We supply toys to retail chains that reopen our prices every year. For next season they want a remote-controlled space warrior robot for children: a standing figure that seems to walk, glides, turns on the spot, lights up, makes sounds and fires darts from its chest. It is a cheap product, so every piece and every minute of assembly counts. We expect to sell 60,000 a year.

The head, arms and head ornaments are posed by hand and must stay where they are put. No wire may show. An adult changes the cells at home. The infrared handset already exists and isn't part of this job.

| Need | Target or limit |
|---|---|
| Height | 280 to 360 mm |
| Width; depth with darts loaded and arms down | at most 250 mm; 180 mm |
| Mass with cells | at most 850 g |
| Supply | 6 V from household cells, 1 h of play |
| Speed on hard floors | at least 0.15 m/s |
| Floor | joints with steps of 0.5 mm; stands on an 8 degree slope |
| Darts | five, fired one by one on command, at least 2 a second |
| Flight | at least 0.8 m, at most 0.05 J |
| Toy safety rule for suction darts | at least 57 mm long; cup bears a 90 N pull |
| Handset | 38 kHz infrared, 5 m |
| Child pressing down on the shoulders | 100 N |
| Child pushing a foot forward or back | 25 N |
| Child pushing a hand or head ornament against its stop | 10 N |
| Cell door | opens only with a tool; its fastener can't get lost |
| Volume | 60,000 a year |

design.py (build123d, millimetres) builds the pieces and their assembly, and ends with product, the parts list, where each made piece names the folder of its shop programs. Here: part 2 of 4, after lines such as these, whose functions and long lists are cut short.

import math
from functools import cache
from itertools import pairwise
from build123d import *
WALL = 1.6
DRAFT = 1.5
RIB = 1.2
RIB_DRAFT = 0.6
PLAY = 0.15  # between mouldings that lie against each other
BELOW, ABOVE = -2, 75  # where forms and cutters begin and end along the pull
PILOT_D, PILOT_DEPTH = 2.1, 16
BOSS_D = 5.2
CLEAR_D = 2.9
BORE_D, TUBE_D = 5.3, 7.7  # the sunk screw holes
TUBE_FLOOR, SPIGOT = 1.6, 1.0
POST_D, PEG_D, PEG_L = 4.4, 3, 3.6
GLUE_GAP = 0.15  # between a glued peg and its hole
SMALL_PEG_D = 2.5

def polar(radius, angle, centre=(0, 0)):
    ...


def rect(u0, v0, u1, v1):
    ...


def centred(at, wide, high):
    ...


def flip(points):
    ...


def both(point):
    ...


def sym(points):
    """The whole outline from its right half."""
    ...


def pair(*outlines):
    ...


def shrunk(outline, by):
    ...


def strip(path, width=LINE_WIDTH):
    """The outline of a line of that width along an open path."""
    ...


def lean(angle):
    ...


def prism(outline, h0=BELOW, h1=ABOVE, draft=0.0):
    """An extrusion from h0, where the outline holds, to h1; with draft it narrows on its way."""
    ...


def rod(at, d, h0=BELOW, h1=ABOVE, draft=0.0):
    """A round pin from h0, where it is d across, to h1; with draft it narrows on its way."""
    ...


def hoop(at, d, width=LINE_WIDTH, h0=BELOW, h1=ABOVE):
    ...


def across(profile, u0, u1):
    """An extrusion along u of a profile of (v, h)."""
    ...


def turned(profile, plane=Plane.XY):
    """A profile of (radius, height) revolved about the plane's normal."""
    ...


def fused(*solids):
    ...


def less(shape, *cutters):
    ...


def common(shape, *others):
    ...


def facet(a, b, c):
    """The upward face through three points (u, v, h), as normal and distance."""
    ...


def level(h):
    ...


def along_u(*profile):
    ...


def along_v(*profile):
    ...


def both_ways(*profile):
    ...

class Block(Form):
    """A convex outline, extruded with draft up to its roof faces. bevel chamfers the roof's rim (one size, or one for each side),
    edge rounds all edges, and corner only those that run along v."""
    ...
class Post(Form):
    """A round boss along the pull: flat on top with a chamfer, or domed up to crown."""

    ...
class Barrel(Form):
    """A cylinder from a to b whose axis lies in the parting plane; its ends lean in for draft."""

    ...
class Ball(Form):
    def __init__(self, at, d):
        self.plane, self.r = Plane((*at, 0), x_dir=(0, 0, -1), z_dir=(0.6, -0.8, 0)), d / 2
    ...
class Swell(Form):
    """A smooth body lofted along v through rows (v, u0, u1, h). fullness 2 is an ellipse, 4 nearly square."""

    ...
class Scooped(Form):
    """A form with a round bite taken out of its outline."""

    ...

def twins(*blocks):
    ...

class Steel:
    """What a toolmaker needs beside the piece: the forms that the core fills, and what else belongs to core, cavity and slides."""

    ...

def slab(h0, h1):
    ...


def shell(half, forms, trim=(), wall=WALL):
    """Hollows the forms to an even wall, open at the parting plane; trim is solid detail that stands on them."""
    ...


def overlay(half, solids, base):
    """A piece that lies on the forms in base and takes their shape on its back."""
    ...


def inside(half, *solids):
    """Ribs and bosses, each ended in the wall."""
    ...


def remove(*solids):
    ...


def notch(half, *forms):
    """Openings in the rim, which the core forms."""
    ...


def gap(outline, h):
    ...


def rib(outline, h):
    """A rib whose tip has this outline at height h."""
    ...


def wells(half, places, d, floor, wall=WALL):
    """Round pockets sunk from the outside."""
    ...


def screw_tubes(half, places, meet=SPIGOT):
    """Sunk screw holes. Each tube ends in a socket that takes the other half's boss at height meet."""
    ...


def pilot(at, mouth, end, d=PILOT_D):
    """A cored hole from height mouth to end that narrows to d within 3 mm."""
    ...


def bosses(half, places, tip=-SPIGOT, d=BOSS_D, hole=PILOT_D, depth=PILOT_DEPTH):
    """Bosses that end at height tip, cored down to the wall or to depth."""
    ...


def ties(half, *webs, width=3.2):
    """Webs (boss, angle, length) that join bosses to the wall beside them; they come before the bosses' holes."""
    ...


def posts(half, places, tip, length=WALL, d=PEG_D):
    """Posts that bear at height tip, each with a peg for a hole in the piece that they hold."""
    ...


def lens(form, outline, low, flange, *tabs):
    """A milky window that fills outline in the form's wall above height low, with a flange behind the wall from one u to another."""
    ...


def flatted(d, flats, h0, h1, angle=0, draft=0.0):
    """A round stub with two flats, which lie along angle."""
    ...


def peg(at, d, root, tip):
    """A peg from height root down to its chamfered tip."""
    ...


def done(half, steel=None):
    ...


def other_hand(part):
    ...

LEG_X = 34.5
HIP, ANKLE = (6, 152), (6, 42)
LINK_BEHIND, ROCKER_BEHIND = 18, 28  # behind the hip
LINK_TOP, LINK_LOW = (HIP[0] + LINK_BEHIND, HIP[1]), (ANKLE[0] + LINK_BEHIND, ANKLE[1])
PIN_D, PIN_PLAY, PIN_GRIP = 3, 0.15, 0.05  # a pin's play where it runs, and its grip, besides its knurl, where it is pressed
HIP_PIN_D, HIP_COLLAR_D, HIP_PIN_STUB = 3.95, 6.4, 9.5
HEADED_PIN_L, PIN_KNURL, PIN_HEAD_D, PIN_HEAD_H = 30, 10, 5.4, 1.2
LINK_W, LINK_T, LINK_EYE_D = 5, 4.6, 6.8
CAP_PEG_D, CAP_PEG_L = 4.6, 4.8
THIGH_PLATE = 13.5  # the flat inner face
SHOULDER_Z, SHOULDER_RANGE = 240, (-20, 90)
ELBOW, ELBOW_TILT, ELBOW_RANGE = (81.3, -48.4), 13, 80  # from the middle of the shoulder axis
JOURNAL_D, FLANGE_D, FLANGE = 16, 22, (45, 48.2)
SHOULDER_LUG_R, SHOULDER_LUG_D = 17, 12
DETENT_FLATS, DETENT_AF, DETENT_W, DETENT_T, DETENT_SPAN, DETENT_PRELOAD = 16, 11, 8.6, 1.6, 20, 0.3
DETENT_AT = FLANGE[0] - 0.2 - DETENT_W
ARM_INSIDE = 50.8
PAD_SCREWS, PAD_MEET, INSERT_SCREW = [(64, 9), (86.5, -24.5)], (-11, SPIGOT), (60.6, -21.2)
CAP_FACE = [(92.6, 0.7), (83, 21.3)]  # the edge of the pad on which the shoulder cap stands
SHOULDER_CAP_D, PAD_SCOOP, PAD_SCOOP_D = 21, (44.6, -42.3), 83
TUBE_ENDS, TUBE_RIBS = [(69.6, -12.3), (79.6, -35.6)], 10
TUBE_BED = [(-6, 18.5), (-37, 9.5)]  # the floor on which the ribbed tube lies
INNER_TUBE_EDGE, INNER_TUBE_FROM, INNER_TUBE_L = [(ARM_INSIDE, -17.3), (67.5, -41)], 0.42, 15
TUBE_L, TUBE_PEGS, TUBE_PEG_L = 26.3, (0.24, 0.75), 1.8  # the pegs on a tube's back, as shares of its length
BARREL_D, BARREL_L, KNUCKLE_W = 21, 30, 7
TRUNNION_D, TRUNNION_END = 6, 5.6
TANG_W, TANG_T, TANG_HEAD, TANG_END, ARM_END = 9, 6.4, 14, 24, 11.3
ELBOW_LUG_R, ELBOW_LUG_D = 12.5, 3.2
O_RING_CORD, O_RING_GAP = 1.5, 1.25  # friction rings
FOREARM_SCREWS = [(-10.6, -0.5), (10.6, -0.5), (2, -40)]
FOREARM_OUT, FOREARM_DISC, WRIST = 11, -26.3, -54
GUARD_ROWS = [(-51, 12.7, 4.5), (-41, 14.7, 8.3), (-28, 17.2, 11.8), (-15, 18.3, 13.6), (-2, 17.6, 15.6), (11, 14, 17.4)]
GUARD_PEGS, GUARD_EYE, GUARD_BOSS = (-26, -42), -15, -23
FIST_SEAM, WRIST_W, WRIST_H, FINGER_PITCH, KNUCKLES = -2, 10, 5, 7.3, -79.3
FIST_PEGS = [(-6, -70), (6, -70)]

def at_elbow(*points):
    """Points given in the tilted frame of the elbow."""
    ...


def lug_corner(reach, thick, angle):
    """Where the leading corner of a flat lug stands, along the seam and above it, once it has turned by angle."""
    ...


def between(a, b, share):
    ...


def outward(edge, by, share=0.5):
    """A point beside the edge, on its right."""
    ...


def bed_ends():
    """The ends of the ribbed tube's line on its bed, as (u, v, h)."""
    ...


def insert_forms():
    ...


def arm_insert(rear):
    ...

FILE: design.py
@cache
def upper_arm(rear):
    depth = along_v((-31, 14.5), (-3, 25), (8, 25.5), (21.5, 22.5))
    pad = Block([(52.6, 7), (57, 21.5), CAP_FACE[1], CAP_FACE[0], (93.6, -12), (92.5, -30), (83, -32), (58.5, -4)], depth,
                facet((80, 21, 22.5), (82.5, 2, 24.5), (92.6, 0.7, 12.5)),
                facet((82.5, 2, 24.5), (87.5, -30, 14.8), (93.6, -12, 10.5)), edge=3.5)
    border = [polar(PAD_SCOOP_D / 2 + 1.9, a, PAD_SCOOP) for a in range(19, 68, 8)]
    pad = Scooped(pad, PAD_SCOOP, PAD_SCOOP_D).dress(lines=[[*border, (56.6, 7), (59.8, 17.8), (78.5, 17.8)], hoop(PAD_SCREWS[0], 12.6),
                                                            [(70, 9.5), (73, 9.5), (76.5, 5.5), (81, 8)]])
    core = Block([(60, 12), (84, 12), (90.5, -2), *at_elbow((13, ARM_END), (-9, ARM_END)), (60, -14)], along_v(*TUBE_BED),
                 TUBE_BED[0][1], along_u((86, 14), (92, 9)))
    trim = [Block(rect(81, -9.9, 88, -5.7), along_u((81, 24.6), (84, 24.2), (88, 19.7)), bevel=0.5),
            Block(rect(83.5, -21.2, 90, -17.2), along_u((83.5, 20.6), (86.2, 20.2), (90, 16.2)), bevel=0.5)]
    with BuildPart() as half:
        shell(half, [pad, core], [Post(PAD_SCREWS[0], 9, 28.8, bevel=0.8), *trim])
        # room for the insert, and seats for the knuckle's tang and the cap's peg
        remove(*(form.solid(-PLAY) for form in insert_forms()))
        half.steel.core += [form.solid(-PLAY) for form in insert_forms()]
        notch(half, gap(at_elbow(*rect(-TANG_T / 2 - 0.1, ARM_END - 1, TANG_T / 2 + 0.1, ARM_END + WALL + 1)), TANG_W / 2 + 0.1),
              Barrel(outward(CAP_FACE, -3), outward(CAP_FACE, 1), CAP_PEG_D + 0.1))
        side, end = TANG_T / 2 + 0.1, TANG_END + PLAY
        inside(half, rib(at_elbow(*sym([(0, end), (side, end), (side, ARM_END + 0.9), (side + 1.3, ARM_END + 0.9),
                                        (side + 1.3, end + WALL)])), 0),
               rib(at_elbow(*rect(-side - 0.5, end - 3, side + 0.5, end + 0.5)), TANG_HEAD / 2 + 0.1))
        # the ribbed tube's pegs lean with its bed, so their holes are oblong
        for share in TUBE_PEGS:
            u, v, h = between(*bed_ends(), share * TUBE_L / math.dist(*bed_ends()))
            with BuildSketch(Plane((u, v + 0.25, h + 1.5))):
                SlotOverall(SMALL_PEG_D + 0.8, SMALL_PEG_D + GLUE_GAP, rotation=90)
            extrude(amount=-4.2, mode=Mode.SUBTRACT)
        for at, meet in zip(PAD_SCREWS, PAD_MEET):
            screw_tubes(half, [at], meet) if rear else bosses(half, [at], -meet)
        if not rear:
            remove(pilot(PAD_SCREWS[0], -PAD_MEET[0], 27, PILOT_D + 0.02))
            half.steel.core.append(rod(PAD_SCREWS[0], PILOT_D + 1, 20, 27.6))
    return done(half)


def ribbed_tube(length, radii):
    """Half a corrugated hose, lying along u on its flat back."""
    pitch = length / len(radii)
    with BuildPart() as tube:
        with BuildSketch():
            with BuildLine():
                for k, (r, following) in enumerate(zip(radii, [*radii[1:], radii[-1]])):
                    ThreePointArc((k * pitch, r - 0.8), ((k + 0.45) * pitch, r), ((k + 0.9) * pitch, r - 0.8))
                    Line(((k + 0.9) * pitch, r - 0.8), ((k + 1) * pitch, following - 0.8))
                Polyline((length, radii[-1] - 0.8), (length + 0.1, 0), (-0.1, 0), (0, radii[0] - 0.8))
            make_face()
        revolve(axis=Axis.X, revolution_arc=180)
        remove(Barrel((0.4 * length, 0), (length - WALL, 0), 2 * (min(radii[len(radii) * 4 // 10 :]) - 0.8 - 1.3)).solid())
        add([peg((share * length, 0), SMALL_PEG_D, root, -TUBE_PEG_L) for share, root in zip(TUBE_PEGS, (1, 3.2))])
    steel = Steel([Barrel((0.4 * length - 0.5, 0), (length - WALL + 0.5, 0),
                          2 * (min(radii[len(radii) * 4 // 10 :]) - 0.8 - 0.7))], 0)
    return done(tube, steel)


@cache
def make_ribbed_tube():
    return ribbed_tube(TUBE_L, [min(2.5 + 0.7 * k, 4.3 + 0.13 * k) for k in range(TUBE_RIBS)])


@cache
def make_inner_tube():
    return ribbed_tube(INNER_TUBE_L, [4.8] * 7)


@cache
def make_shoulder_cap():
    r = SHOULDER_CAP_D / 2
    with BuildPart() as cap:
        with BuildSketch(Plane.XZ):
            Polygon((r, 0), (r - 0.1, 1.6), (r - 1.3, 1.9), (r - 2, 5.6), (r - 3, 5.9), (4, 6.6), (3.3, 7.2), (0, 7.4), (0, 5.6),
                    (1.2, 5.5), (1.32, -2.4), (CAP_PEG_D / 2 - 0.3, -2.4),
                    (CAP_PEG_D / 2, -2), (CAP_PEG_D / 2 + 0.02, 0), (CAP_PEG_D / 2 + 0.1, 5.2), (r - 3.3, 4.3), (r - 2.5, 0),
                    align=None)
        revolve(axis=Axis.Z)
        with PolarLocations(0, 8):
            add(prism([(r - 1.8, 0), (r + 1, -2.2), (r + 1, 2.2)], 2, 9, -DRAFT), mode=Mode.SUBTRACT)
    steel = Steel()
    steel.core.append(turned([(0, -1), (r - 2.1, -1), (r - 2.7, 4.9), (0, 6.3)]))
    return done(cap, steel)


@cache
def make_elbow_knuckle():
    """x points back and y up the arm. The tang is caught in the upper arm; the lug runs between two stops in the forearm."""
    r, lug, head = BARREL_D / 2 - 0.1, -90 - ELBOW_RANGE / 2, ARM_END + WALL + 0.15
    seat = KNUCKLE_W / 2 + 0.2 - O_RING_GAP
    with BuildPart() as knuckle:
        with BuildSketch(Plane.XZ):
            Polygon((1.5, 0), (r, 0), (r - 0.05, KNUCKLE_W / 2), (r - 1.5, KNUCKLE_W / 2), (r - 1.6, 0.8), (4.9, 0.8), (4.8, seat),
                    (TRUNNION_D / 2, seat), (TRUNNION_D / 2 - 0.04, TRUNNION_END - 0.4),
                    (TRUNNION_D / 2 - 0.4, TRUNNION_END), (1.6, TRUNNION_END), align=None)
        revolve(axis=Axis.Z)
        with BuildSketch():
            Polygon(*sym([(TANG_W / 2, r - 1.3), (TANG_W / 2, head), (TANG_HEAD / 2, head), (TANG_HEAD / 2, TANG_END)]), align=None)
            with Locations((0, (head + TANG_END) / 2 + 0.5)):  # cored out
                RectangleRounded(TANG_HEAD - 6, TANG_END - head - 6, 1.5, mode=Mode.SUBTRACT)
            SlotCenterPoint((0, head + 1), (0, r + 1.2), 2, mode=Mode.SUBTRACT)
            SlotCenterPoint(polar(ELBOW_LUG_R - 0.8, lug), polar(ELBOW_LUG_R, lug), ELBOW_LUG_D)
            Circle(r - 1, mode=Mode.SUBTRACT)
        extrude(amount=TANG_T / 2, taper=RIB_DRAFT)
        mirror(about=Plane.XY)
    return done(knuckle, Steel())


@cache
def make_detent_ring():
    """Its two long sides are leaves that press with 22 N on the shoulder's flats. It holds 0.11 N m; the arm asks 0.025."""
    inner = DETENT_AF - 2 * DETENT_PRELOAD
    with BuildPart() as ring:
        for h in (DETENT_W / 2, -DETENT_W / 2):
            with BuildSketch():
                RectangleRounded(DETENT_SPAN + 2 * DETENT_T, inner + 2 * DETENT_T, 0.8 + DETENT_T / 2)
                RectangleRounded(DETENT_SPAN, inner, 0.8, mode=Mode.SUBTRACT)
            extrude(amount=h, taper=RIB_DRAFT)
    return done(ring, Steel())


@cache
def forearm(rear):
    depth = along_v((-54, 12.3), (-45, 15.3), (-25, 16.3), (-10, 14.3), (-4, 10)) if rear else along_v((-54, 12.3), (-47, 14.8),
            (-26, 15.5), (-11, 12.8), (-4, 9.6))
    body = Block([(-12.5, -3), (FOREARM_OUT, -3), (FOREARM_OUT, WRIST), (-10, WRIST), (-13.8, -47), (-14, -24)], depth,
                 along_u((-14, 10), (-6, 16.5)), edge=1.5)
    if rear:
        body.dress(raised=[[(-5, -5.5), (8.5, -5.5), (8.5, -23.5), (-2, -23.5), (-5, -29)]],
                   sunk=[rect(u, v, 8.8, v + 1.4) for u, v in ((-9, -35), (-12.8, -45.6))])
    else:
        body.dress(raised=[strip([(-9, -13), (4, -15), (-1, -44)], 2), strip([(7.5, -14), (6.5, -46), (-7, -46)], 1.8),
                           [(-4.5, -24), (-2, -29), (-4.5, -35), (-7, -29)]],
                   sunk=[[(-5.5, -16.5), (1, -17.5), (-0.5, -25)]])
    barrel = Barrel((-BARREL_L / 2, 0), (BARREL_L / 2, 0), BARREL_D, bevel=1)
    barrel.dress(lines=[[(u, -12), (u, 12)] for u in (-6.8, 6.8)] * rear)
    disc = Barrel((-15.2, FOREARM_DISC), (-4, FOREARM_DISC), 23, bevel=1.5)
    trim = [Barrel((-16.3, FOREARM_DISC), (-13, FOREARM_DISC), 16, bevel=0.4),
            Barrel((-17.2, FOREARM_DISC), (-13, FOREARM_DISC), 12, bevel=0.4)]
    slot, stop = KNUCKLE_W / 2 + 0.2, polar(ELBOW_LUG_R, ELBOW_RANGE / 2)
    with BuildPart() as half:
        shell(half, [body, barrel, disc], trim)
        # cheeks and stop for the knuckle, then its slot, its bearings and the wrist's opening
        inside(half, *(rib(outline, 0) for outline in pair(rect(slot - 0.3, -7, slot + 1.4, BARREL_D / 2))),
               rib(rect(-1.5, -stop[0] - 1.5, 1.5, -stop[0] + 1.5), stop[1] + ELBOW_LUG_D / 2))
        notch(half, Barrel((-slot - 0.03, 0), (slot + 0.03, 0), BARREL_D + 0.3, draft=RIB_DRAFT),
              Barrel((-TRUNNION_END - 0.2, 0), (TRUNNION_END + 0.2, 0), TRUNNION_D + 0.25),
              gap(rect(FIST_SEAM - WRIST_H - 0.1, WRIST - 1, FIST_SEAM + WRIST_H + 0.1, WRIST + 3), WRIST_W / 2 + 0.1),
              *(Barrel((FOREARM_OUT - 3, v), (FOREARM_OUT + 1, v), PEG_D + 0.1) for v in GUARD_PEGS))
        ties(half, (FOREARM_SCREWS[0], 180, 5), (FOREARM_SCREWS[1], 0, 5), width=4.4)
        (screw_tubes if rear else bosses)(half, FOREARM_SCREWS)
    return done(half)


def guard_form():
    return Swell([(v, -w, w, h) for v, w, h in GUARD_ROWS], 2.3)


@cache
def make_forearm_guard():
    """u runs from front to back, h outward. The eyes on its edges are cored by two slides."""
    form = guard_form().dress(lines=[*pair([(13.8, -20), (11.8, -33), (9.3, -47), (4.4, -47.8)], [(10.5, -36), (4, -38.5), (3, -50)]),
                                     [(-3.2, -44), (3.2, -44)]])
    eyes = [Barrel((s * 16.3, GUARD_EYE), (s * 19.6, GUARD_EYE), 8, bevel=0.6).solid() for s in (1, -1)]
    slope = [(-10.6, -3), (-10.6, 0), (-5, 5.4), (8.5, 13), (9, 22), (14, 22), (14, -3)]
    with BuildPart() as guard:
        shell(guard, [form])
        remove(across(slope, -30, 30))
        guard.steel.core.append(across(slope, -30, 30))
        add(eyes)
        inside(guard, *(fused(rod((0, v), POST_D, 0, ABOVE, -RIB_DRAFT), rod((0, v), PEG_D, -WALL - 0.1, 1)) for v in GUARD_PEGS))
        for s, pull in ((1, "+X"), (-1, "-X")):
            remove(Solid.make_cone(2, 2.3, 2, Plane((s * 18.7, GUARD_EYE, 0), z_dir=(s, 0, 0))))
            guard.steel.slides.append((Solid.make_cylinder(2.8, 40, Plane((s * 18.3, GUARD_EYE, 0), z_dir=(s, 0, 0))), pull))
        remove(rod((0, GUARD_BOSS + 6), PEG_D + GLUE_GAP, 5))
    return done(guard)


@cache
def make_guard_boss():
    """The red dome on the guard, with its four clips."""
    base = guard_form()
    oval = Solid.extrude(Face(Wire([Edge.make_ellipse(10, 12.5, Plane((0, GUARD_BOSS, 1)))])), (0, 0, 30))
    crown = Swell([(GUARD_BOSS + v, -w, w, h)
                   for v, w, h in ((-14, 16.5, 10.4), (-7, 18, 14.2), (0, 19, 16.2), (7, 19.5, 16.5), (14, 19.5, 15.4))], 2)
    clips = [*pair(rect(8, GUARD_BOSS + 3, 14, GUARD_BOSS + 6.4)), rect(-1.7, GUARD_BOSS + 10, 1.7, GUARD_BOSS + 17),
             rect(-1.7, GUARD_BOSS - 17, 1.7, GUARD_BOSS - 10)]
    with BuildPart() as boss:
        overlay(boss, [common(crown.solid(), oval), *base.layer(clips, -2.6)], [base])
        add(rod((0, GUARD_BOSS + 6), PEG_D, 11.8, 15))
    return done(boss)


@cache
def fist(palm):
    """u runs from front to back, h away from the seam in the plane of the hand."""
    top, fingers, half_finger = WRIST - 0.3, [(k - 1.5) * FINGER_PITCH for k in range(4)], FINGER_PITCH / 2 + 0.15
    hand = Block(sym([(11, top), (14.6, -62), (13.9, -77.8)]),
                 along_v((top, 7.5), (-63, 9)) + level(9) if palm else along_v((top, 6), (-64, 8.3), (-80, 7.8)), edge=3)
    forms = [hand, Block(rect(-WRIST_W / 2, top - 4, WRIST_W / 2, WRIST + WALL + 2), WRIST_H, draft=RIB_DRAFT)]
    trim = [Block(rect(-WRIST_W / 2 - 2.5, WRIST + WALL + 0.2, WRIST_W / 2 + 2.5, WRIST + WALL + 2.2), WRIST_H + 2,
                  draft=RIB_DRAFT)]  # wrist flange
    if palm:  # curled fingers and thumb
        forms += [Block(rect(-13.4, -77.6, 13.4, -65.5), 12.3, edge=2.2),
                  Block([(-17, -61), (-11, -57), (-3, -60.5), (-3, -67), (-16.5, -69)], along_u((-17, 11.5), (-9, 16)), 16, edge=3)]
        trim += [Block(rect(u - half_finger, KNUCKLES, u + half_finger, -64.7), 13.7, along_v((KNUCKLES, 10), (-75, 13.7)),
                       edge=2.6) for u in fingers]
    else:
        hand.dress(lines=[[(u, -57), (u * 1.15, -70)] for u in (-6.3, 0, 6.3)])
        trim += [Block(rect(u - half_finger, KNUCKLES, u + half_finger, -71.5), 9.2, edge=2.8) for u in fingers]
        trim += [Block(rect(u - 1.8, -77.4, u + 1.8, -73.4), 9.8, bevel=0.5) for u in fingers]  # knuckle plates
    trim += [Block(rect(u - 2.9, -79.8, u + 2.9, -77), 5.5 if palm else 3, edge=1.2) for u in fingers]
    with BuildPart() as half:
        shell(half, forms, trim)
        if palm:
            posts(half, FIST_PEGS, 0, 3)
        else:
            bosses(half, FIST_PEGS, 0, BOSS_D, PEG_D + GLUE_GAP, 6.5)
    return done(half)


def make_left_front_arm_insert():
    return arm_insert(rear=False)


def make_right_front_arm_insert():
    return other_hand(arm_insert(rear=False))


def make_right_rear_arm_insert():
    return arm_insert(rear=True)


def make_left_rear_arm_insert():
    return other_hand(arm_insert(rear=True))


def make_left_front_upper_arm():
    return upper_arm(rear=False)


def make_right_front_upper_arm():
    return other_hand(upper_arm(rear=False))


def make_right_rear_upper_arm():
    return upper_arm(rear=True)


def make_left_rear_upper_arm():
    return other_hand(upper_arm(rear=True))


def make_left_front_forearm():
    return forearm(rear=False)


def make_right_front_forearm():
    return other_hand(forearm(rear=False))


def make_right_rear_forearm():
    return forearm(rear=True)


def make_left_rear_forearm():
    return other_hand(forearm(rear=True))


def make_fist_back():
    return fist(palm=False)


def make_right_palm():
    return fist(palm=True)


def make_left_palm():
    return other_hand(fist(palm=True))


# ---------------------------------------------------------------- head: u across, v up, h to the front or the back

HEAD_ROWS = [(262.5, 14, 20.5, 14.5), (266, 17.3, 25.3, 18), (272, 20.3, 28.4, 21.5), (279, 22, 29.8, 24), (289, 22.8, 30.3, 25.8),
             (298, 22.3, 28.8, 25.4), (305, 20, 24.6, 22.2),
             (310, 16.3, 18.6, 16.8), (313.5, 11.5, 11, 10.5)]  # v, half width, depth in front, depth behind
HEAD_FULLNESS, HEAD_TOP = 2.3, 316.3
HEAD_SCREWS, HEAD_MEET = [(0, 298.8), (-16.8, 278.4), (16.8, 278.4)], (-9, SPIGOT, SPIGOT)
COLLAR, NECK_D, NECK_RANGE = 257, 26, 30
NECK_JOURNAL_D, NECK_FLANGE_D, NECK_LUG_R, NECK_LUG_D = 22, 28, 18, 7
NECK_FLANGE = COLLAR - WALL - 0.2 - O_RING_GAP  # its upper face, which the draft raises 0.2 toward the seam
VISOR = sym([(5.3, 281.8), (9.3, 278.3), (17.3, 283.5), (16.8, 290), (14.3, 295), (10, 294.5), (4.8, 289.8)])
BROW_PLATE, EYE_SLOT = sym([(4.3, 291.8), (6, 300), (6.3, 309)]), rect(-2.6, 293.4, 2.6, 295.8)
BROW_PEG, EYE_WINDOW = (0, 306), rect(-3.7, 292.6, 3.7, 295.9)
EYE_Z = 294.5  # the receiver's lens stands right behind the slot
HOSE_Z, CHIN_Z = 278.4, 266
HOSE_PEGS = [(4, CHIN_Z, PEG_D, 28.6, 23.2), (15, 271.4, SMALL_PEG_D, 23.9, 17)]  # u, v, diameter, heights of root and tip
HOSE_TONGUE, HOSE_TONGUE_L, REAR_HOSE_PEG = rect(22.7, -1.6, 24.1, 1.6), 4, (7, HOSE_Z)
CHIN_BAR_H, CHIN_BAR_L, CHIN_BAR_D = 28.6, 18, 4.8
FANG_X, FANG_W, FANG_L = 5.3, 1.5, 6.5
HOSE_PATH = [(8, 28.3, CHIN_Z, 1.8), (10.8, 26.6, 266.4, 1.9), (13.5, 24.7, 268.5, 2.4), (16, 23, 272, 2.6),
             (18.4, 20.6, 275.6, 2.4), (20.6, 17.2, 277.9, 2), (22.2, 13.4, HOSE_Z, 1.9), (23, 10.6, HOSE_Z, 1.9)]  # u, h, v, half height
HOSE_SLEEVE = [(22.8, 12.6, HOSE_Z, 3.1), (23.9, 8.4, HOSE_Z, 3.8), (24.4, 4.2, HOSE_Z, 3.9), (24.5, 0.1, HOSE_Z, 3.9)]
HOSE_COLLARS = [[(23.1, 11.8, HOSE_Z, 3.7), (23.4, 10.6, HOSE_Z, 3.9)], [(24.4, 4.8, HOSE_Z, 4.3), (24.5, 3.4, HOSE_Z, 4.3)]]
EAR_Z, EAR_X, HORN_RANGE, HORN_LEAN = 293, 23.3, 60, 10  # at their front stops the horns lean forward
HORN_PIN_D, HORN_FLATS, HORN_LUG_R, HORN_LUG_D, KEEPER_T, KEEPER_SOCKET = 6, 4.6, 6.3, 3.2, 5.4, 4.1
HORN_GAP, HORN_RING_GAP = 0.3, O_RING_GAP - 0.1  # from the ear at the seam, where its draft leaves least room
KEEPER_FACE = -HORN_GAP - WALL - 0.13  # the horn's ring draws the keeper against the wall
HEAD_BOARD_H, HEAD_BOARD_SCREWS = 21.5, both((-5.5, 275))
SPEAKER_Z, SPEAKER_H, SPEAKER_D = 281.7, 11, 26


def skull(rear):
    return Swell([(v, -w, w, behind if rear else ahead) for v, w, ahead, behind in HEAD_ROWS], HEAD_FULLNESS)


@cache
def head(rear):
    form = skull(rear)
    neck = Barrel((0, COLLAR + 0.02), (0, 267), NECK_D)  # the neck ring draws it down on the collar
    journal = Barrel((0, NECK_FLANGE - 2), (0, 263), NECK_JOURNAL_D)
    ears = Barrel((-EAR_X, EAR_Z), (EAR_X, EAR_Z), 19)
    crown = Ball((0, HEAD_TOP - 19), 38).dress(raised=[rect(-9.6, 314, 9.6, HEAD_TOP + 1)])
    flange = Barrel((0, NECK_FLANGE - 2.2), (0, NECK_FLANGE + 0.2), NECK_FLANGE_D)
    lugs = Block(centred((0, NECK_FLANGE - 1), 2 * NECK_LUG_R, 1.8), NECK_LUG_D / 2, draft=RIB_DRAFT)
    forms, trim = [form, neck, journal, ears, crown], [flange, lugs]
    crest = [(10, 296), (17.3, 296), (17, 311.5), (15, 315.7), (10.8, 315.7)]
    if rear:
        form.dress(raised=[rect(-30, 283.5, 30, 296.5)], lines=[[(-19, 293.5), (19, 293.5)]])
        forms += twins(Block(crest, facet((10, 296, 25), (17.3, 296, 19.8), (10, 306, 22.4)), along_v((307, 21), (315.7, 9)), edge=1.2))
    else:
        form.dress(raised=pair([(3, 290), (4.7, 290), (9.9, 294.7), (14.4, 295.2), (20, 293.5), (20, 297.5), (14, 299.3), (9, 298),
                                (6.3, 295.5), (4.7, 291.6), (3, 291.6)]) + [rect(-3.1, 290, 3.1, 291.6), rect(-9.4, 310.8, 9.4, 311.9)])
        forms += twins(Block([(10, 299), (17.3, 299), *crest[2:]], facet((10, 299, 27.2), (17.3, 299, 21.8), (10, 311, 21.3)),
                             along_v((310, 21.3), (315.7, 12)), edge=1.2))
        # mouth guard with a pad round each fang, cheek ribs, and the rivets on the crests
        forms.append(Block(sym([(8.3, 268.9), (10, 277), (5, 281.3)]), along_v((269, 30), (277.5, 32.2), (281.5, 30.8)),
                           both_ways((4.8, 32.2), (10, 28.3)), edge=0.6))
        left, right, tip = FANG_X - FANG_W / 2 - 0.3, FANG_X + FANG_W / 2 + 0.3, CHIN_Z + FANG_L + 0.4
        forms[-1].dress(raised=pair([(2.4, 270), (left, 270), (left, tip), (right, tip), (right, 270), (7.6, 270), (8.4, 275.6), (2, 275.6)]))
        trim += twins(*(Block(rect(17.9, v, 22.6, v + 3.1), along_u((17.9, 22), (22.6, 12.4)), bevel=0.4)
                        for v in (283.3, 286.7, 290.1)))
        trim += [Post((s * u, v), 1.4, h, bevel=0.3) for s in (1, -1)
                 for u, v, h in ((12, 303.5, 24.1), (14.8, 303.5, 22.1), (12, 307.3, 22.3), (14.8, 307.3, 20.2))]
    stop = polar(HORN_LUG_R, HORN_RANGE / 2)
    with BuildPart() as half:
        shell(half, forms, trim)
        # the horns' stops and bearings, and the hole for the leads
        inside(half, *(rib(outline, stop[1] + HORN_LUG_D / 2)
                       for outline in pair(rect(19.4, EAR_Z - stop[0] - 1, 23, EAR_Z - stop[0] + 1))))
        notch(half, Barrel((-EAR_X - 1, EAR_Z), (-19, EAR_Z), HORN_PIN_D + 0.25),
              Barrel((19, EAR_Z), (EAR_X + 1, EAR_Z), HORN_PIN_D + 0.25), Barrel((0, NECK_FLANGE - 4), (0, NECK_FLANGE + 1), 7.6))
        for at, meet in zip(HEAD_SCREWS, HEAD_MEET):
            screw_tubes(half, [at], meet) if rear else bosses(half, [at], -meet)
        if rear:  # the speaker's three seats, each with a lip that centres it, and its slots
            inside(half, *(rib(strip([polar(r, a, (0, SPEAKER_Z)) for r in (inner, 16)], width), h) for a in (50, 130, 270)
                           for inner, width, h in ((11.2, RIB + 0.2, SPEAKER_H), (SPEAKER_D / 2 + PLAY, RIB, SPEAKER_H - WALL))))
            remove(*(prism(rect(-3.6, v, 3.6, v + 1.2), 15) for v in (286.3, 289.6)),
                   *(rod(at, SMALL_PEG_D + GLUE_GAP, 15) for at in both(REAR_HOSE_PEG)))
        else:
            bosses(half, HEAD_BOARD_SCREWS, HEAD_BOARD_H)
            hose_holes = [rod(at, d + GLUE_GAP, tip - 1) for u, v, d, _, tip in HOSE_PEGS for at in both((u, v))]
            remove(prism(VISOR, 8), prism(EYE_WINDOW, 15), rod(BROW_PEG, SMALL_PEG_D + GLUE_GAP, 15), *hose_holes)
            half.steel.cavity += hose_holes
    return done(half)


def make_front_head():
    return head(rear=False)


def make_rear_head():
    return head(rear=True)


def make_visor():
    return lens(skull(rear=False), VISOR, 15, (-12.5, 12.5))


def make_forehead_insert():
    plate = Block(BROW_PLATE, along_v((291.8, 33.2), (301, 31.2), (308.5, 24.6)), both_ways((3.8, 33.2), (6.3, 30.6)),
                  draft=RIB_DRAFT)
    plate.dress(lines=[hoop((0, 300.3), 6), *([(u, 304.3), (u, 309)] for u in (-2, 2))])
    with BuildPart() as insert:
        overlay(insert, [plate], [skull(rear=False)])
        add(rod(BROW_PEG, SMALL_PEG_D, 21.5, 25))
        remove(prism(EYE_SLOT, 20, ABOVE, -DRAFT))
    return done(insert)


def make_rear_hose():
    ring = Swell([(HOSE_Z + v, -w, w, h)
                  for v, w, h in ((-4.4, 22.8, 24.3), (-3.4, 24.2, 25.7), (-1.8, 25.2, 26.9), (0, 25.7, 27.6), (1.8, 25.6, 27.7),
                                  (3.4, 25, 27.2), (4.4, 24.2, 26.5))], HEAD_FULLNESS)
    ring.dress(raised=[centred((u, HOSE_Z), 2.6, 8.2) for u in (-10, 10)])
    with BuildPart() as hose:
        overlay(hose, [ring], [skull(rear=True)])
        remove(*(rod(at, BORE_D + 0.3, 5, ABOVE, -1) for at in HEAD_SCREWS[1:]))
        hose.steel.cavity += [rod(at, BORE_D + 0.3, 5, ABOVE, -1) for at in HEAD_SCREWS[1:]]
        # two pegs, and grooves that hold the front hose's tongues against the head
        add([peg(at, SMALL_PEG_D, 25, 21.3) for at in both(REAR_HOSE_PEG)])
        (_, low), _, (outer, high), _ = shrunk(HOSE_TONGUE, -GLUE_GAP)
        notch(hose, *(gap(outline, HOSE_TONGUE_L + 0.3) for outline in pair(rect(20, HOSE_Z + low, outer, HOSE_Z + high))))
    return done(hose)


def hose_run(path, thick):
    """A hose of oval section along the path, and the steel that lies under it."""
    ways = [Vector(b[0] - a[0], a[1] - b[1], 0) for a, b in zip([path[0], *path], [*path[1:], path[-1]])]
    frames = [Plane((u, -h, v - CHIN_Z), x_dir=(0, 0, 1), z_dir=way if h > 1 else (0, 1, 0))
              for (u, h, v, _), way in zip(path, ways)]
    return (Solid.make_loft([Wire([Edge.make_ellipse(high, thick / 2, frame)]) for frame, (*_, high) in zip(frames, path)]),
            Solid.make_loft([Wire.make_polygon([frame.from_local_coords((x, y, 0)) for x, y in rect(-25, -3.5, 0, 3.5)])
                             for frame in frames]))

def make_front_hose():
    """Drawn standing, the chin bar's axis on z = 0: its mould parts along the hose's middle."""
    (run, under_run), (sleeve, _) = hose_run(HOSE_PATH, 3.3), hose_run(HOSE_SLEEVE, 4.2)
    r, end = CHIN_BAR_D / 2, CHIN_BAR_L / 2
    bar = [(r, 2.4), (r + 0.3, 2.5), (r + 0.3, 3.3), (r, 3.4), (r, 4.8), (r + 0.3, 4.9), (r + 0.3, 5.7), (r, 5.8), (r, end - 0.4),
           (r - 0.3, end), (0, end)]
    with BuildPart() as hose:
        add([run, sleeve, *(hose_run(collar, 4.6)[0] for collar in HOSE_COLLARS)])
        add(common(across([(-29.6, 0), (-32.5, 0), (-32.3, FANG_L), (-31.3, FANG_L)], 0, 2 * FANG_X),
                   prism(centred((FANG_X, -31), FANG_W, 6), 0, FANG_L, DRAFT)))
        # each arm is pegged to the chin and the cheek, and its tongue is caught under the rear hose
        for u, v, d, root, tip in HOSE_PEGS:
            add(Pos(0, 0, v - CHIN_Z) * Rot(90, 0, 0) * peg((u, 0), d, root, tip))
        add(Pos(0, 0, HOSE_Z - CHIN_Z) * Rot(90, 0, 0) * prism(HOSE_TONGUE, 1, -HOSE_TONGUE_L))
        mirror(about=Plane.YZ)
        add(turned([(x, -t) for x, t in bar[::-1]] + bar, Plane((0, -CHIN_BAR_H, 0), x_dir=(0, 0, 1), z_dir=(1, 0, 0))))
    steel = Steel()
    u, v, d, root, tip = HOSE_PEGS[1]
    round_peg = rect(u - d / 2 - 0.2, 1 - root, u + d / 2 + 0.2, 1 - tip)
    under = [under_run, prism(rect(18, -14.5, 30, HOSE_TONGUE_L + 2), -20, HOSE_Z - CHIN_Z, RIB_DRAFT),
             prism(round_peg, v - CHIN_Z, -20, -RIB_DRAFT)]
    steel.cavity += [prism(outline, v - CHIN_Z, 30, -RIB_DRAFT) for outline in pair(round_peg)]
    steel.core += [*under, *(solid.mirror(Plane.YZ) for solid in under)]
    return done(hose, steel)


@cache
def horn():
    """u points back, h outward; the pivot is at the origin."""
    disc = Block([(-9.5, -6), (-10.5, 4), (-8.5, 11), (-3.5, 18), (5, 15), (10.5, 6), (9.5, -4), (4, -8.8), (-4, -8.8)], 5.8,
                 bevel=2, edge=0.5)
    # the relief on the ear
    disc.dress(lines=[hoop((-5, 6), 3), hoop((-5, -3.5), 3), [(-1.5, -1), (3, -3)], [(-1.5, -3.5), (2.5, -5.5)], [(-2, 7), (2, 4)]])
    spike = Block([(-6, 8), (5.5, 8), (3.8, 31), (2, 33.3), (-2, 33), (-5, 20)], 4.6, bevel=1.5, edge=0.5)
    seat, end = HORN_RING_GAP - HORN_GAP, KEEPER_FACE
    with BuildPart() as half:
        shell(half, [disc, spike], [Block([(-12, -4.5), (-12, 6), (-8.8, 8.5), (-8.8, -6.5)], 5, bevel=0.9)], wall=1.4)
        inside(half, rod((0, 0), 9.2, seat, ABOVE, -RIB_DRAFT))
        add([rod((0, 0), HORN_PIN_D + 0.04, 1.5, end + 0.1, RIB_DRAFT),
             flatted(HORN_PIN_D - 0.1, HORN_FLATS, end + 0.2, end - KEEPER_SOCKET, HORN_RANGE / 2 - HORN_LEAN - 90, RIB_DRAFT)])
        remove(pilot((0, 0), end - KEEPER_SOCKET, 3))
    return done(half)


def make_left_horn():
    return horn()


def make_right_horn():
    return other_hand(horn())


@cache
def make_horn_keeper():
    """Keyed on the horn's pivot inside the head; its lug, along +X, runs between two stops."""
    with BuildPart() as keeper:
        with BuildSketch():
            Circle(4.7)
            SlotCenterPoint((HORN_LUG_R - 1, 0), (HORN_LUG_R, 0), HORN_LUG_D)
        extrude(amount=KEEPER_T / 2, both=True)
        remove(flatted(HORN_PIN_D - 0.05, HORN_FLATS + 0.05, KEEPER_T / 2 - KEEPER_SOCKET, KEEPER_T, draft=-RIB_DRAFT))
        Hole(CLEAR_D / 2)
    steel = Steel()
    steel.cavity.append(rod((0, 0), HORN_PIN_D + 1, -2, 2))
    return done(keeper, steel)


# ---------------------------------------------------------------- torso: u across, v up, h to the front or the back

DRUM_Z, DRUM_D, RING_D = 222, 34, 46.4
BUTTON_Z, BUTTON_D, BELLY_H, BUTTON_TRAVEL = 182.2, 9, 34, 0.25
BUTTON_SEAT = BELLY_H - WALL - 0.3  # the button's flange stands clear of the wall, so that it never holds the switch down
CROTCH_X, CROTCH_H, BELT_LOW = 19.5, 33, 162.5
SKIRT_X, SKIRT_H = 44.7, 47.9
TOP_SCREW, SIDE_SCREW, BELT_SCREW = (39.6, 253.5), (38.5, 199.6), (21, 171.3)
TORSO_SCREWS = {TOP_SCREW: 6, SIDE_SCREW: -SPIGOT, BELT_SCREW: 11}  # right half: where tube and boss meet in front of the seam
LUGS, LUG_D, BELT_BARS = both((47.2, 172.2)), 8, (164.3, 171.3)  # on the belt's sides
PANEL = [(17.8, 238.7), (24.2, 247.8), (37, 249.2), (33, 230.5), (24.6, 225), (22, 232.8)]
RING_SCREW, RING_SEAT = (22.6, 211.5), 35.6
TACT_H = 5  # 6 x 6 x 5 tactile switch
LAMP_BOARD_H, LAMP_SCREW, LAMP, LAMP_KEY = 25, (32, 224.5), (27.5, 238), 6.5  # a peg this far behind the screw keys the board
BUTTON_BOARD_H, BUTTON_SCREW_X = 24.45, 11
BUCKLE_PEGS, BEZEL_PEGS, BEZEL_PEG_D = both((-9, 151.5)), both((-6.2, 178.6)), 2
HIP_BLOCK_X, HIP_BLOCK_V = LEG_X - THIGH_PLATE - 0.3, 7  # half length and half height
HIP_BLOCK_Y = (HIP[0] - 4.5, LINK_TOP[0] + 4.5)
HIP_BLOCK_REAR = HIP_BLOCK_V + 0.1  # half height at its back
HIP_SEAT_X, HIP_SEAT_PLAY = 18, 0.05  # the webs with which the body stands on the hip block
HIP_PIN_X, LINK_PIN_X = LEG_X - 0.05, LEG_X + LINK_T / 2 + 0.1  # where collar and head stand when the pins are home
HIP_BORES = [(y, round(d - PIN_GRIP, 2), HIP_BLOCK_X + HEADED_PIN_L - x)
             for y, d, x in ((HIP[0], HIP_PIN_D, HIP_PIN_X), (LINK_TOP[0], PIN_D, LINK_PIN_X))]  # place, diameter, depth
ROCKER_Y, ROCKER_T, ROCKER_L, ROCKER_HUB_D = HIP[0] + ROCKER_BEHIND - 0.15, 4.6, 46.8, 11
ROCKER_PIN_L, ROCKER_PIN_SEAT = 20, 6.5
BACK_H, PACK_H, PACK = 33, 49, (30.6, 191, 251)
CELL_D, CELL_L, CELL_PITCH, CELL_H = 14.3, 50.3, 14.5, 41  # AA
CELL_PLACES, CELL_WAYS, CRADLES = [(1.5 - k) * CELL_PITCH for k in range(4)], (1, -1, 1, -1), (204, 238)
BAY_X, BAY_V, BAY_FLOOR = 29.6, (193.2, 249.3), 33.6
CONTACT_T, CONTACT_OFF, CONTACT_W, TAIL_W = 0.3, 0.7, 11.5, 3
BRIDGE_X, BRIDGES = 13.5, ((-1, -1), (0, 1), (1, -1))  # half its length; between which cells it lies, and facing which way
POLE_GAP, POLE_RIB, POLE_PROUD, POLE_TOP = 6.2, 1.4, 0.6, 42.5  # ribs between which only a cell's plus pip reaches its plate
COVER_SCREW_Z, COVER_SCREW_L, COVER_THREAD_L, COVER_TAP_D = 183, 8, 3.2, 2.5
INSERT_D, INSERT_L, INSERT_H = 4, 4, PACK_H + WALL - COVER_SCREW_L + COVER_THREAD_L
HOOKS, HOOK_W, HOOK_REACH = (-CELL_PITCH, CELL_PITCH), 4, 1.3
SWITCH_AT, SWITCH_L, SWITCH_W, SWITCH_H, SWITCH_TRAVEL, LEVER = (40.6, 225), 12.7, 6.9, 8, 4, (4, 3, 4)
KNOB, SWITCH_PIN_PITCH = (5.3, 6.5), 4.7
KNOB_FLANGE, KNOB_ROOM = (6.9, 0.9), 1.3  # the flange's width and thickness, and its room between wall and switch
SWITCH_FLOOR = BACK_H - WALL - KNOB_ROOM - SWITCH_H
SWITCH_SCREWS = [(39.1, SWITCH_AT[1] + s * ((SWITCH_L + BOSS_D) / 2 + 0.25)) for s in (-1, 1)]
SWITCH_KEEPER_T = 2
MAIN_BOARD_H, MAIN_BOARD_SCREWS = 25, [(-21, 207), (21, 237)]
SEAM = dict(chest=sym([(31, 188.5), (40, 205), (40, 250), (30, COLLAR)]),
            shoulder=[(17, 222), (30, 203), (42, 205), (48.5, 216), (48.5, 258), (45.5, 261), (19.5, 261), (16, 245)],
            side=rect(24, 192.6, 43.5, 206), waist=sym([(33, 186), (35.5, 196)]), core=rect(-29, 168, 29, 192),
            belt=sym([(44.3, BELT_LOW), (43.6, 180.5), (40, 184)]),
            crotch=sym([(15, 128), (CROTCH_X, 131), (CROTCH_X, 171)]))  # outlines that front and back share


def pec_roofs():
    return facet((17.4, 238.7, 40.5), (37, 249, 31), (46, 231, 34)), along_v((203, 35), (222, 39.8),
            (240, 39.8)), facet((20, 250, 35.2), (46, 250, 27.5), (46, 261, 18)), along_u((39, 39), (48.5, 29))


def chest_forms():
    chest = Block(SEAM["chest"], along_v((188.5, 35), (200, 39), (228, 40.5), (238, 39), (251, 30.5), (COLLAR, 20)),
                  both_ways((20, 40.5), (40, 32)), edge=1.2)
    return chest, Block(SEAM["shoulder"], *pec_roofs(), edge=1.5)


def belly_form():
    return Block(sym([(0, 170.5), (17, 176), (22, 185.5), (14, 192)]), BELLY_H, both_ways((14, BELLY_H), (22, 30)), edge=0.8)


def belt_lugs(h, bevel):
    (u, v), r = LUGS[0], LUG_D / 2
    return [*(Post(at, LUG_D, h, bevel=bevel) for at in LUGS), *twins(Block(rect(u - r - 1, v - r + 0.6, u, v + r - 0.6), h - 0.4))]


def shoulder_housings():
    return [Barrel((s * 41, SHOULDER_Z - 2), (s * (ARM_INSIDE - 0.5), SHOULDER_Z - 2), 44, bevel=1) for s in (1, -1)]


def shoulder_seats(half, rear):
    """Bearings for the arms and the neck, pockets for the detent rings, and the stops of arms and neck"""
    room = DETENT_AF / 2 - DETENT_PRELOAD + DETENT_T + 0.2
    low, high, u, end = SHOULDER_Z - room, SHOULDER_Z + room, DETENT_AT - PLAY, FLANGE[0] - 0.4
    ledges = [rect(u - RIB, low - RIB, u, low + 3.5), rect(42.6, low - RIB, end, low)] if rear else [rect(u + 1.5, low - RIB, end, low)]
    neck, (below, behind) = lug_corner(NECK_LUG_R, NECK_LUG_D, NECK_RANGE), lug_corner(SHOULDER_LUG_R, SHOULDER_LUG_D,
            -SHOULDER_RANGE[0])
    lug_top = SHOULDER_Z + SHOULDER_LUG_D / 2
    stop = rect(FLANGE[0], SHOULDER_Z - below - 1.3, ARM_INSIDE, SHOULDER_Z - below + 1.3) if rear else rect(FLANGE[0], lug_top,
            ARM_INSIDE, lug_top + 2.8)
    ties(half, (SIDE_SCREW, 0, 5), (flip([SIDE_SCREW])[0], 180, 5), width=4)
    inside(half, *(rib(outline, DETENT_SPAN / 2 - 1.2) for outline in pair(*ledges, rect(40.5, high, ARM_INSIDE, high + RIB))),
           *(rib(outline, DETENT_SPAN / 2 + DETENT_T + 0.15) for outline in pair(rect(42, low - 0.5, 42 + RIB, high + 0.5))),
           *(rib(outline, behind if rear else FLANGE_D / 2 + 1.2) for outline in pair(stop)),
           *(rib(outline, neck[1]) for outline in pair(rect(neck[0] - 1, NECK_FLANGE - 2, neck[0] + 1, COLLAR))))
    notch(half, Barrel((0, COLLAR - 3), (0, COLLAR + 1), NECK_JOURNAL_D + 0.3),
          *(Barrel((s * 46, SHOULDER_Z), (s * 52, SHOULDER_Z), JOURNAL_D + 0.25) for s in (1, -1)))


def hip_seat(half):
    """Room for thighs and rocker under the skirt, and ribs that locate the hip block."""
    top, low, back = HIP[1] + HIP_BLOCK_V + 0.4, HIP[1] - HIP_BLOCK_V - 0.4, HIP_BLOCK_Y[1] + 0.15
    notch(half, *twins(Block(rect(14, low - 0.3, SKIRT_X - WALL, BELT_LOW + 5), SKIRT_H - WALL,
                             along_u((39.4, 46.3), (43.1, 41.7)))))
    inside(half, *(rib(outline, 0)
                   for outline in pair(rect(11, top + 0.2, 11 + RIB, top + 6), rect(11, low - 5, 11 + RIB, low - 0.2))),
           *(rib(outline, back)
             for outline in pair(rect(6.5, top - 1.5, 6.5 + RIB, top + 2), rect(6.5, low - 2, 6.5 + RIB, low + 1.5))))
    # the body's weight goes into the block through a web under each of the belt's screw tubes, which both shells carry
    seat = HIP[1] + HIP_BLOCK_REAR + (HIP_BLOCK_Y[1] - HIP_SEAT_X) * lean(RIB_DRAFT) + HIP_SEAT_PLAY
    add([prism(outline, 0, SKIRT_H - WALL / 2, -RIB_DRAFT)
         for outline in pair(rect(HIP_SEAT_X, seat, HIP_SEAT_X + RIB, BELT_SCREW[1] - TUBE_D / 4))])


@cache
def make_front_torso():
    chest, pec = chest_forms()
    chest.dress(sunk=pair([(16.5, 197.5), (21, 193), (18, 189.8), (13.5, 194.5)]))
    pec.dress(raised=[[(21, 259.5), (22, 252.5), (25.5, 251.5), (29, 254.5), (39, 255), (40.5, 259.5)],
                      [(29.5, 204.5), (32.5, 204.5), (38, 225), (35.3, 225)]],
              lines=[[(39.5, 251), (35.5, 231), (43.5, 233), (44, 251.5)]])
    crotch = Block(SEAM["crotch"], along_v((128, 29), (143, CROTCH_H), (160, CROTCH_H), (171, 30)), bevel=4, edge=0.8)
    crotch.dress(raised=[strip([(-10.6, 129.7), (-6, 142.6), (6, 142.6), (10.6, 129.7)], 2),
                         *(rect(-8 + 0.7 * k, 130 + 2 * k, 8 - 0.7 * k, 131.1 + 2 * k) for k in range(6))])
    belt = Block(SEAM["belt"], 29, both_ways((27, 29), (43.5, 18)), along_v((176, 29), (184, 24)), edge=1.5)
    hip = Block([(8.2, 157.6), (18.5, 157.6), (31, BELT_LOW + 0.6), (29, 176), (5, 169), (5, 163)], along_u((6, 36.5), (31, 30)),
                bevel=(0, 0, 1, 2.2, 2, 0), edge=0.6)
    hip.dress(raised=[[(22, 160), (27.5, 162.3), (27, 168), (22, 167)], [(9.2, 158.4), (13, 158.4), (13, 160.6), (8, 160.6)]])
    waist = Block(SEAM["waist"], 29, both_ways((25, 29), (35.5, 20)), edge=1)
    core = Block(SEAM["core"], 27, both_ways((20, 27), (29, 21)), edge=1)
    flank = Block(SEAM["side"], 20, edge=1.5)
    pouch = Block([(25.5, 190), (33, 191), (35.5, 203), (27, 203)], facet((25.5, 190, 37.4), (27, 203, 39.4), (35.5, 203, 36)),
                  edge=0.7)
    pouch.dress(sunk=[[(28.4, 193.5), (31.4, 193.8), (32.6, 200), (29.2, 200)]])
    peak, corners = (38, 216, 41), [(33.5, 203.5, 36.5), (42.5, 205.5, 31), (45.5, 226, 33), (39.5, 227, 38)]
    rib_plate = Block([corner[:2] for corner in corners], *(facet(peak, a, b) for a, b in pairwise(corners)))
    belt_bars = [Block(rect(31.5, v, 43.2, v + 3.2), along_u((31.5, 27.8), (43.2, 20.3)), bevel=0.5) for v in BELT_BARS]
    forms = [chest, crotch, belt, belly_form(), *shoulder_housings(), waist, core, *twins(pec, flank, pouch, rib_plate),
             *twins(hip)]
    trim = [*twins(*belt_bars), *belt_lugs(8, 1.5)]
    with BuildPart() as half:
        shell(half, forms, trim)
        shoulder_seats(half, rear=False)
        # the hip block's seat
        inside(half, *(rib(outline, -HIP_BLOCK_Y[0] + 0.1) for outline in pair(rect(12.5, HIP[1] - 6, 12.5 + RIB, HIP[1] + 4))))
        # openings for the thighs
        notch(half, *(gap(outline, 21)
                      for outline in pair([(CROTCH_X + 0.2, 150), (33, 150), (33, BELT_LOW + 0.02),
                                           (CROTCH_X + 0.2, BELT_LOW + 0.02)])))
        # bosses for the rear shell, the launcher, the boards and the ring
        for at, meet in TORSO_SCREWS.items():
            bosses(half, both(at), meet)
        add([rod(at, BOSS_D - 0.1, -SPIGOT, 1) for at in LUGS])
        remove(*(pilot(at, -SPIGOT, 6.4) for at in LUGS))
        half.steel.core += [rod(at, PILOT_D + 1, -1, 7.2) for at in LUGS]
        bosses(half, [(u, v + DRUM_Z) for u, v in LAUNCHER_FEET], LAUNCHER_H, depth=18)
        bosses(half, both(LAMP_SCREW), LAMP_BOARD_H)
        posts(half, both(between(LAMP_SCREW, LAMP, -LAMP_KEY / LAMP_REACH)), LAMP_BOARD_H, BOARD_T + 0.4, BOARD_HOLE - 0.2)
        bosses(half, [(s * BUTTON_SCREW_X, BUTTON_Z) for s in (1, -1)], BUTTON_BOARD_H)
        inside(half, *(rod(at, TUBE_D, RING_SEAT, ABOVE) for at in both(RING_SCREW)))
        remove(*(rod(at, BOSS_D + 0.3, RING_SEAT + TUBE_FLOOR, ABOVE, -RIB_DRAFT) for at in both(RING_SCREW)))
        half.steel.cavity += [rod(at, BOSS_D + 1.2, RING_SEAT + TUBE_FLOOR / 2) for at in both(RING_SCREW)]
        # windows for drum, button and panels; holes for the ring's screws and the pegs of buckle and bezel
        remove(rod((0, DRUM_Z), DRUM_D + 1, 20), rod((0, BUTTON_Z), BUTTON_D + 0.4, 28),
               *(prism(outline, 28) for outline in pair(PANEL)), *(rod(at, CLEAR_D, 30) for at in both(RING_SCREW)),
               *(rod(at, PEG_D + GLUE_GAP, 25) for at in BUCKLE_PEGS), *(rod(at, BEZEL_PEG_D + GLUE_GAP, 30) for at in BEZEL_PEGS))
    return done(half)


def battery_bay(half):
    """A well for four AA cells, to IEC 60086, with cradles and slots for the contacts"""
    (low, high), plate = BAY_V, CONTACT_OFF + CONTACT_T + GLUE_GAP
    bay, root, slot_top = rect(-BAY_X, low, BAY_X, high), BAY_FLOOR - 0.5, BAY_FLOOR + 2.4
    catches = [gap(centred((u, high + 1), HOOK_W + 1.6, 4), PACK_H - WALL) for u in HOOKS]  # for the cover's hooks
    inside(half, rib(shrunk(bay, -WALL), BAY_FLOOR - WALL))
    remove(prism(bay, BAY_FLOOR, ABOVE, -RIB_DRAFT))
    half.steel.cavity.append(less(prism(shrunk(bay, -WALL / 2), BAY_FLOOR - WALL / 2, ABOVE, -RIB_DRAFT),
                                  *(catch.solid() for catch in catches)))
    # ribs behind the contacts, posts before them, and webs that keep them apart
    gaps = [k * CELL_PITCH for k in range(-2, 3)]
    backs = [u + aside for u in gaps for aside in (-4.5, 4.5) if abs(u + aside) < BAY_X]
    web = CELL_PITCH - BRIDGE_X - PLAY
    for v, way in ((low, 1), (high, -1)):
        add([prism(rect(u - RIB / 2, v - way * 0.5, u + RIB / 2, v + way * CONTACT_OFF), root, BAY_FLOOR + CONTACT_W, RIB_DRAFT)
             for u in backs])
        add([prism(rect(u - 1.8, v + way * plate, u + 1.8, v + way * (plate + 1)), root, slot_top) for u in gaps])
        add([prism(rect(u - web, v - way * 0.5, u + web, v + way * (plate + 1)), root, slot_top)
             for k, u in enumerate(gaps, -2) if (k, way) not in BRIDGES])
    # shoulders beside each plus contact, so that a cell put in backwards touches nothing
    for u, way in zip(CELL_PLACES, CELL_WAYS):
        v = low if way > 0 else high
        add([prism(rect(u + s * POLE_GAP / 2, v - way * 0.5, u + s * (POLE_GAP / 2 + POLE_RIB),
                        v + way * (CONTACT_OFF + CONTACT_T + POLE_PROUD)), POLE_TOP, root, -RIB_DRAFT) for s in (1, -1)])
    # cradles, and slots for the terminals' tails
    beds = [Solid.make_cylinder(CELL_D / 2 + 0.12, high - low, Plane((u, low, CELL_H), z_dir=(0, 1, 0))) for u in CELL_PLACES]
    add([less(prism(rect(-BAY_X - 0.6, v, BAY_X + 0.6, v + RIB + 0.1), root, BAY_FLOOR + 4.4, RIB_DRAFT), *beds) for v in CRADLES])
    remove(*(prism(centred(at, TAIL_W + 0.4, 1.3), BAY_FLOOR - 3, BAY_FLOOR + 0.1)
             for at in both((CELL_PLACES[0], low + CONTACT_OFF + CONTACT_T / 2))))
    notch(half, *catches)


def switch_pocket(half):
    """The power switch stands on two pads, between two bosses and three ribs; its keeper is screwed on behind it"""
    (u, v), side, tip = SWITCH_AT, SWITCH_W / 2 + PLAY + 0.1, SWITCH_FLOOR + 0.2
    inside(half, rib(rect(u - side - RIB, v - 3, u - side, v + 3), tip),
           *(rib(rect(u + side, v + s * 3 - RIB / 2, u + side + 3.2, v + s * 3 + RIB / 2), tip) for s in (1, -1)),
           *(rib(centred((u - 0.5, v + s * (SWITCH_L / 2 + 0.2)), 5, 1.8), SWITCH_FLOOR + SWITCH_H) for s in (1, -1)),
           rib(centred(SWITCH_SCREWS[1], 7, 3.4), tip))
    bosses(half, SWITCH_SCREWS, SWITCH_FLOOR, depth=8.5)
    remove(prism(centred(SWITCH_AT, KNOB[0] + 0.4, KNOB[1] + SWITCH_TRAVEL + 0.8), BACK_H - WALL - 0.05))


@cache
def make_rear_torso():
    """Seen from behind, so +u is the robot's right."""
    back = Block(SEAM["shoulder"], BACK_H, along_v((203, 27), (214, BACK_H)), along_v((252, BACK_H), (261, 28)), edge=3)
    pack = Block(rect(-36.2, 186.4, 36.2, 255.7), PACK_H, edge=1)
    tail = Block(SEAM["crotch"], along_v((128, 43), (133, 47.5), (143, 50), (152.5, 55.5), (164, 55.5), (171, 48)),
                 bevel=(0, 4, 0, 4, 0, 0), edge=0.8)
    tail.dress(lines=[hoop((u, 158.3), 5.5) for u in (-8, 0, 8)], sunk=[rect(-11, v, 11, v + 1.3) for v in (164.8, 167.3)])
    belt = Block(SEAM["belt"], 47.5, both_ways((40, 47.5), (43.5, 43)), along_v((174, 47.5), (184, 41)), edge=1)
    roof = along_u((40.2, SKIRT_H), (43.8, 43.4))
    edge = [(BELT_LOW + 0.6, -3), (BELT_LOW + 0.6, 12), (160.5, 24), (154, 35), (150.2, 45), (140, 45), (140, -3)]
    skirt = less(Block([(17, 148.5), (SKIRT_X, 150.3), (SKIRT_X, BELT_LOW + 2.8), (17, BELT_LOW + 2.8)], SKIRT_H, roof).solid(),
                 Block(rect(10, 140, SKIRT_X, 170), SKIRT_H, roof).solid(WALL + 0.2), across(edge, 39, 50))
    chest = Block(SEAM["chest"], 30, edge=1.2)
    waist = Block(SEAM["waist"], 46, edge=1)
    core = Block(SEAM["core"], 36, edge=1)
    spine = Block(sym([(9, 168), (15, 190)]), 43, bevel=2)
    screw_pad = Block(rect(-8.6, 174.5, 8.6, 196), PACK_H, edge=1.5)
    nape = Block(sym([(18, 250), (17, COLLAR - 0.1)]), 46, edge=0.8)
    flank = Block(SEAM["side"], 30, edge=1.5)
    strap = Block([(19.5, 250), (34.5, 250), (33, 263), (20.5, 263)], along_v((255, 45), (263, 37)), edge=1)
    apron = Block(sym([(0, 171.2), (12.5, 174.5), (14.5, 187)]), along_v((171, 48.4), (187, 45.5)), bevel=0.6)
    stud = Block(rect(32, 163.6, 40.5, 171.5), 50.6, bevel=0.6)
    forms = [chest, pack, tail, belt, *shoulder_housings(), waist, core, spine, screw_pad, nape, apron, *twins(back, flank, strap, stud)]
    back.dress(sunk=[rect(35, SWITCH_AT[1] - 10, 44.9, SWITCH_AT[1] + 11)])  # on this side only
    switch_guard = Block(rect(45, 214.5, 47.7, 227), along_v((214.5, 34.2), (223.5, 34.2), (227, 32.6)), bevel=0.5)
    tasset = Block([(17.5, 151), (27, 151), (32.5, 160), (32, 174), (27.5, 174), (17.5, 161)], 49.4, bevel=0.8)
    tasset = less(tasset.dress(sunk=[rect(20, 154, 24.5, 160)]).skin(), slab(-9, 46.8))
    belt_end = [Block([(42.4, 164.5), (44.5, 164.5), (44.4, 180), (42.2, 180)], 32, bevel=0.4),
                *(Block(rect(43, v, 45.6, v + 3), 24, bevel=0.6) for v in (165, 176.3))]
    steps = [less(Block(outline, along_v((174, 47.5 + proud), (184, 41 + proud)), 47.5 + proud, bevel=0.5).solid(), belt.solid(1))
             for outline, proud in (([(25, 175.5), (29, 173), (39.5, 173), (39.5, 180.5), (25, 180.5)], 0.9),
                                    (rect(28.5, 177.5, 38, 182.5), 1.7))]
    tab_fence = prism(strip([(-5.9, 187), (-5.9, 176.4), (5.9, 176.4), (5.9, 187)], 1.4), PACK_H - WALL + 0.1, PACK_H + 1)
    trim = [*(half for plate in (skirt, tasset, *steps) for half in (plate, mirror(plate, Plane.YZ))), *twins(*belt_end),
            *belt_lugs(3.4, 0.5), tab_fence, switch_guard]
    with BuildPart() as half:
        shell(half, forms, trim)
        # the core reaches under the skirt
        half.steel.core += [across(edge, 39, 50), across(edge, -50, -39),
                            *(form.solid(WALL / 2) for form in twins(Block(rect(16, 144, SKIRT_X, BELT_LOW + 7), SKIRT_H, roof)))]
        shoulder_seats(half, rear=True)
        hip_seat(half)
        ties(half, *((at, 90, 7) for at in both(TOP_SCREW)), width=4)
        inside(half, *(rib(outline, 0) for outline in pair(centred((SIDE_SCREW[0] + 1, SIDE_SCREW[1]), 6.4, 12))))
        # the boss that carries the far end of the rocker's pin
        shoulder = ROCKER_Y + ROCKER_T / 2 + 0.2
        inside(half, rod((0, HIP[1]), PIN_D + 4, shoulder, ABOVE, -RIB_DRAFT), rib(centred((0, HIP[1]), WALL, 16), shoulder + 0.5))
        remove(pilot((0, HIP[1]), shoulder, 49.5, PIN_D + PIN_PLAY),
               turned([(0, -1), (PIN_D / 2 + 0.6, -1), (PIN_D / 2 + 0.6, 0), (0, PIN_D / 2 + 0.6)], Plane((0, HIP[1], shoulder))))
        # screw holes
        for at, meet in TORSO_SCREWS.items():
            screw_tubes(half, both(at), -meet)
        screw_tubes(half, LUGS)
        half.steel.core += [rod(at, BOSS_D + 1.2, -1, SPIGOT + 0.5) for at in LUGS]
        bosses(half, MAIN_BOARD_SCREWS, MAIN_BOARD_H, depth=BAY_FLOOR - MAIN_BOARD_H - 1.2)
        battery_bay(half)
        switch_pocket(half)
        # the cover screw's insert is set from outside, in a blind boss; the well over it takes the thread of the undone screw
        at, floor = (0, COVER_SCREW_Z), INSERT_H - INSERT_L - 1.2
        inside(half, rod(at, 2 * INSERT_D, floor - WALL, ABOVE, -RIB_DRAFT))
        wells(half, [at], 6.4, INSERT_H)
        remove(rod(at, INSERT_D, floor))
        half.steel.cavity.append(rod(at, INSERT_D + WALL, floor - WALL / 2))
    return done(half)


@cache
def make_left_chest_panel():
    return lens(Block(rect(10, 215, 46, 258), *pec_roofs()), PANEL, 26, (23, 46),
                prism(rect(37, 248.4, 39.6, 250), 26, 27.3))  # the tab takes the gate


def make_right_chest_panel():
    return other_hand(make_left_chest_panel())
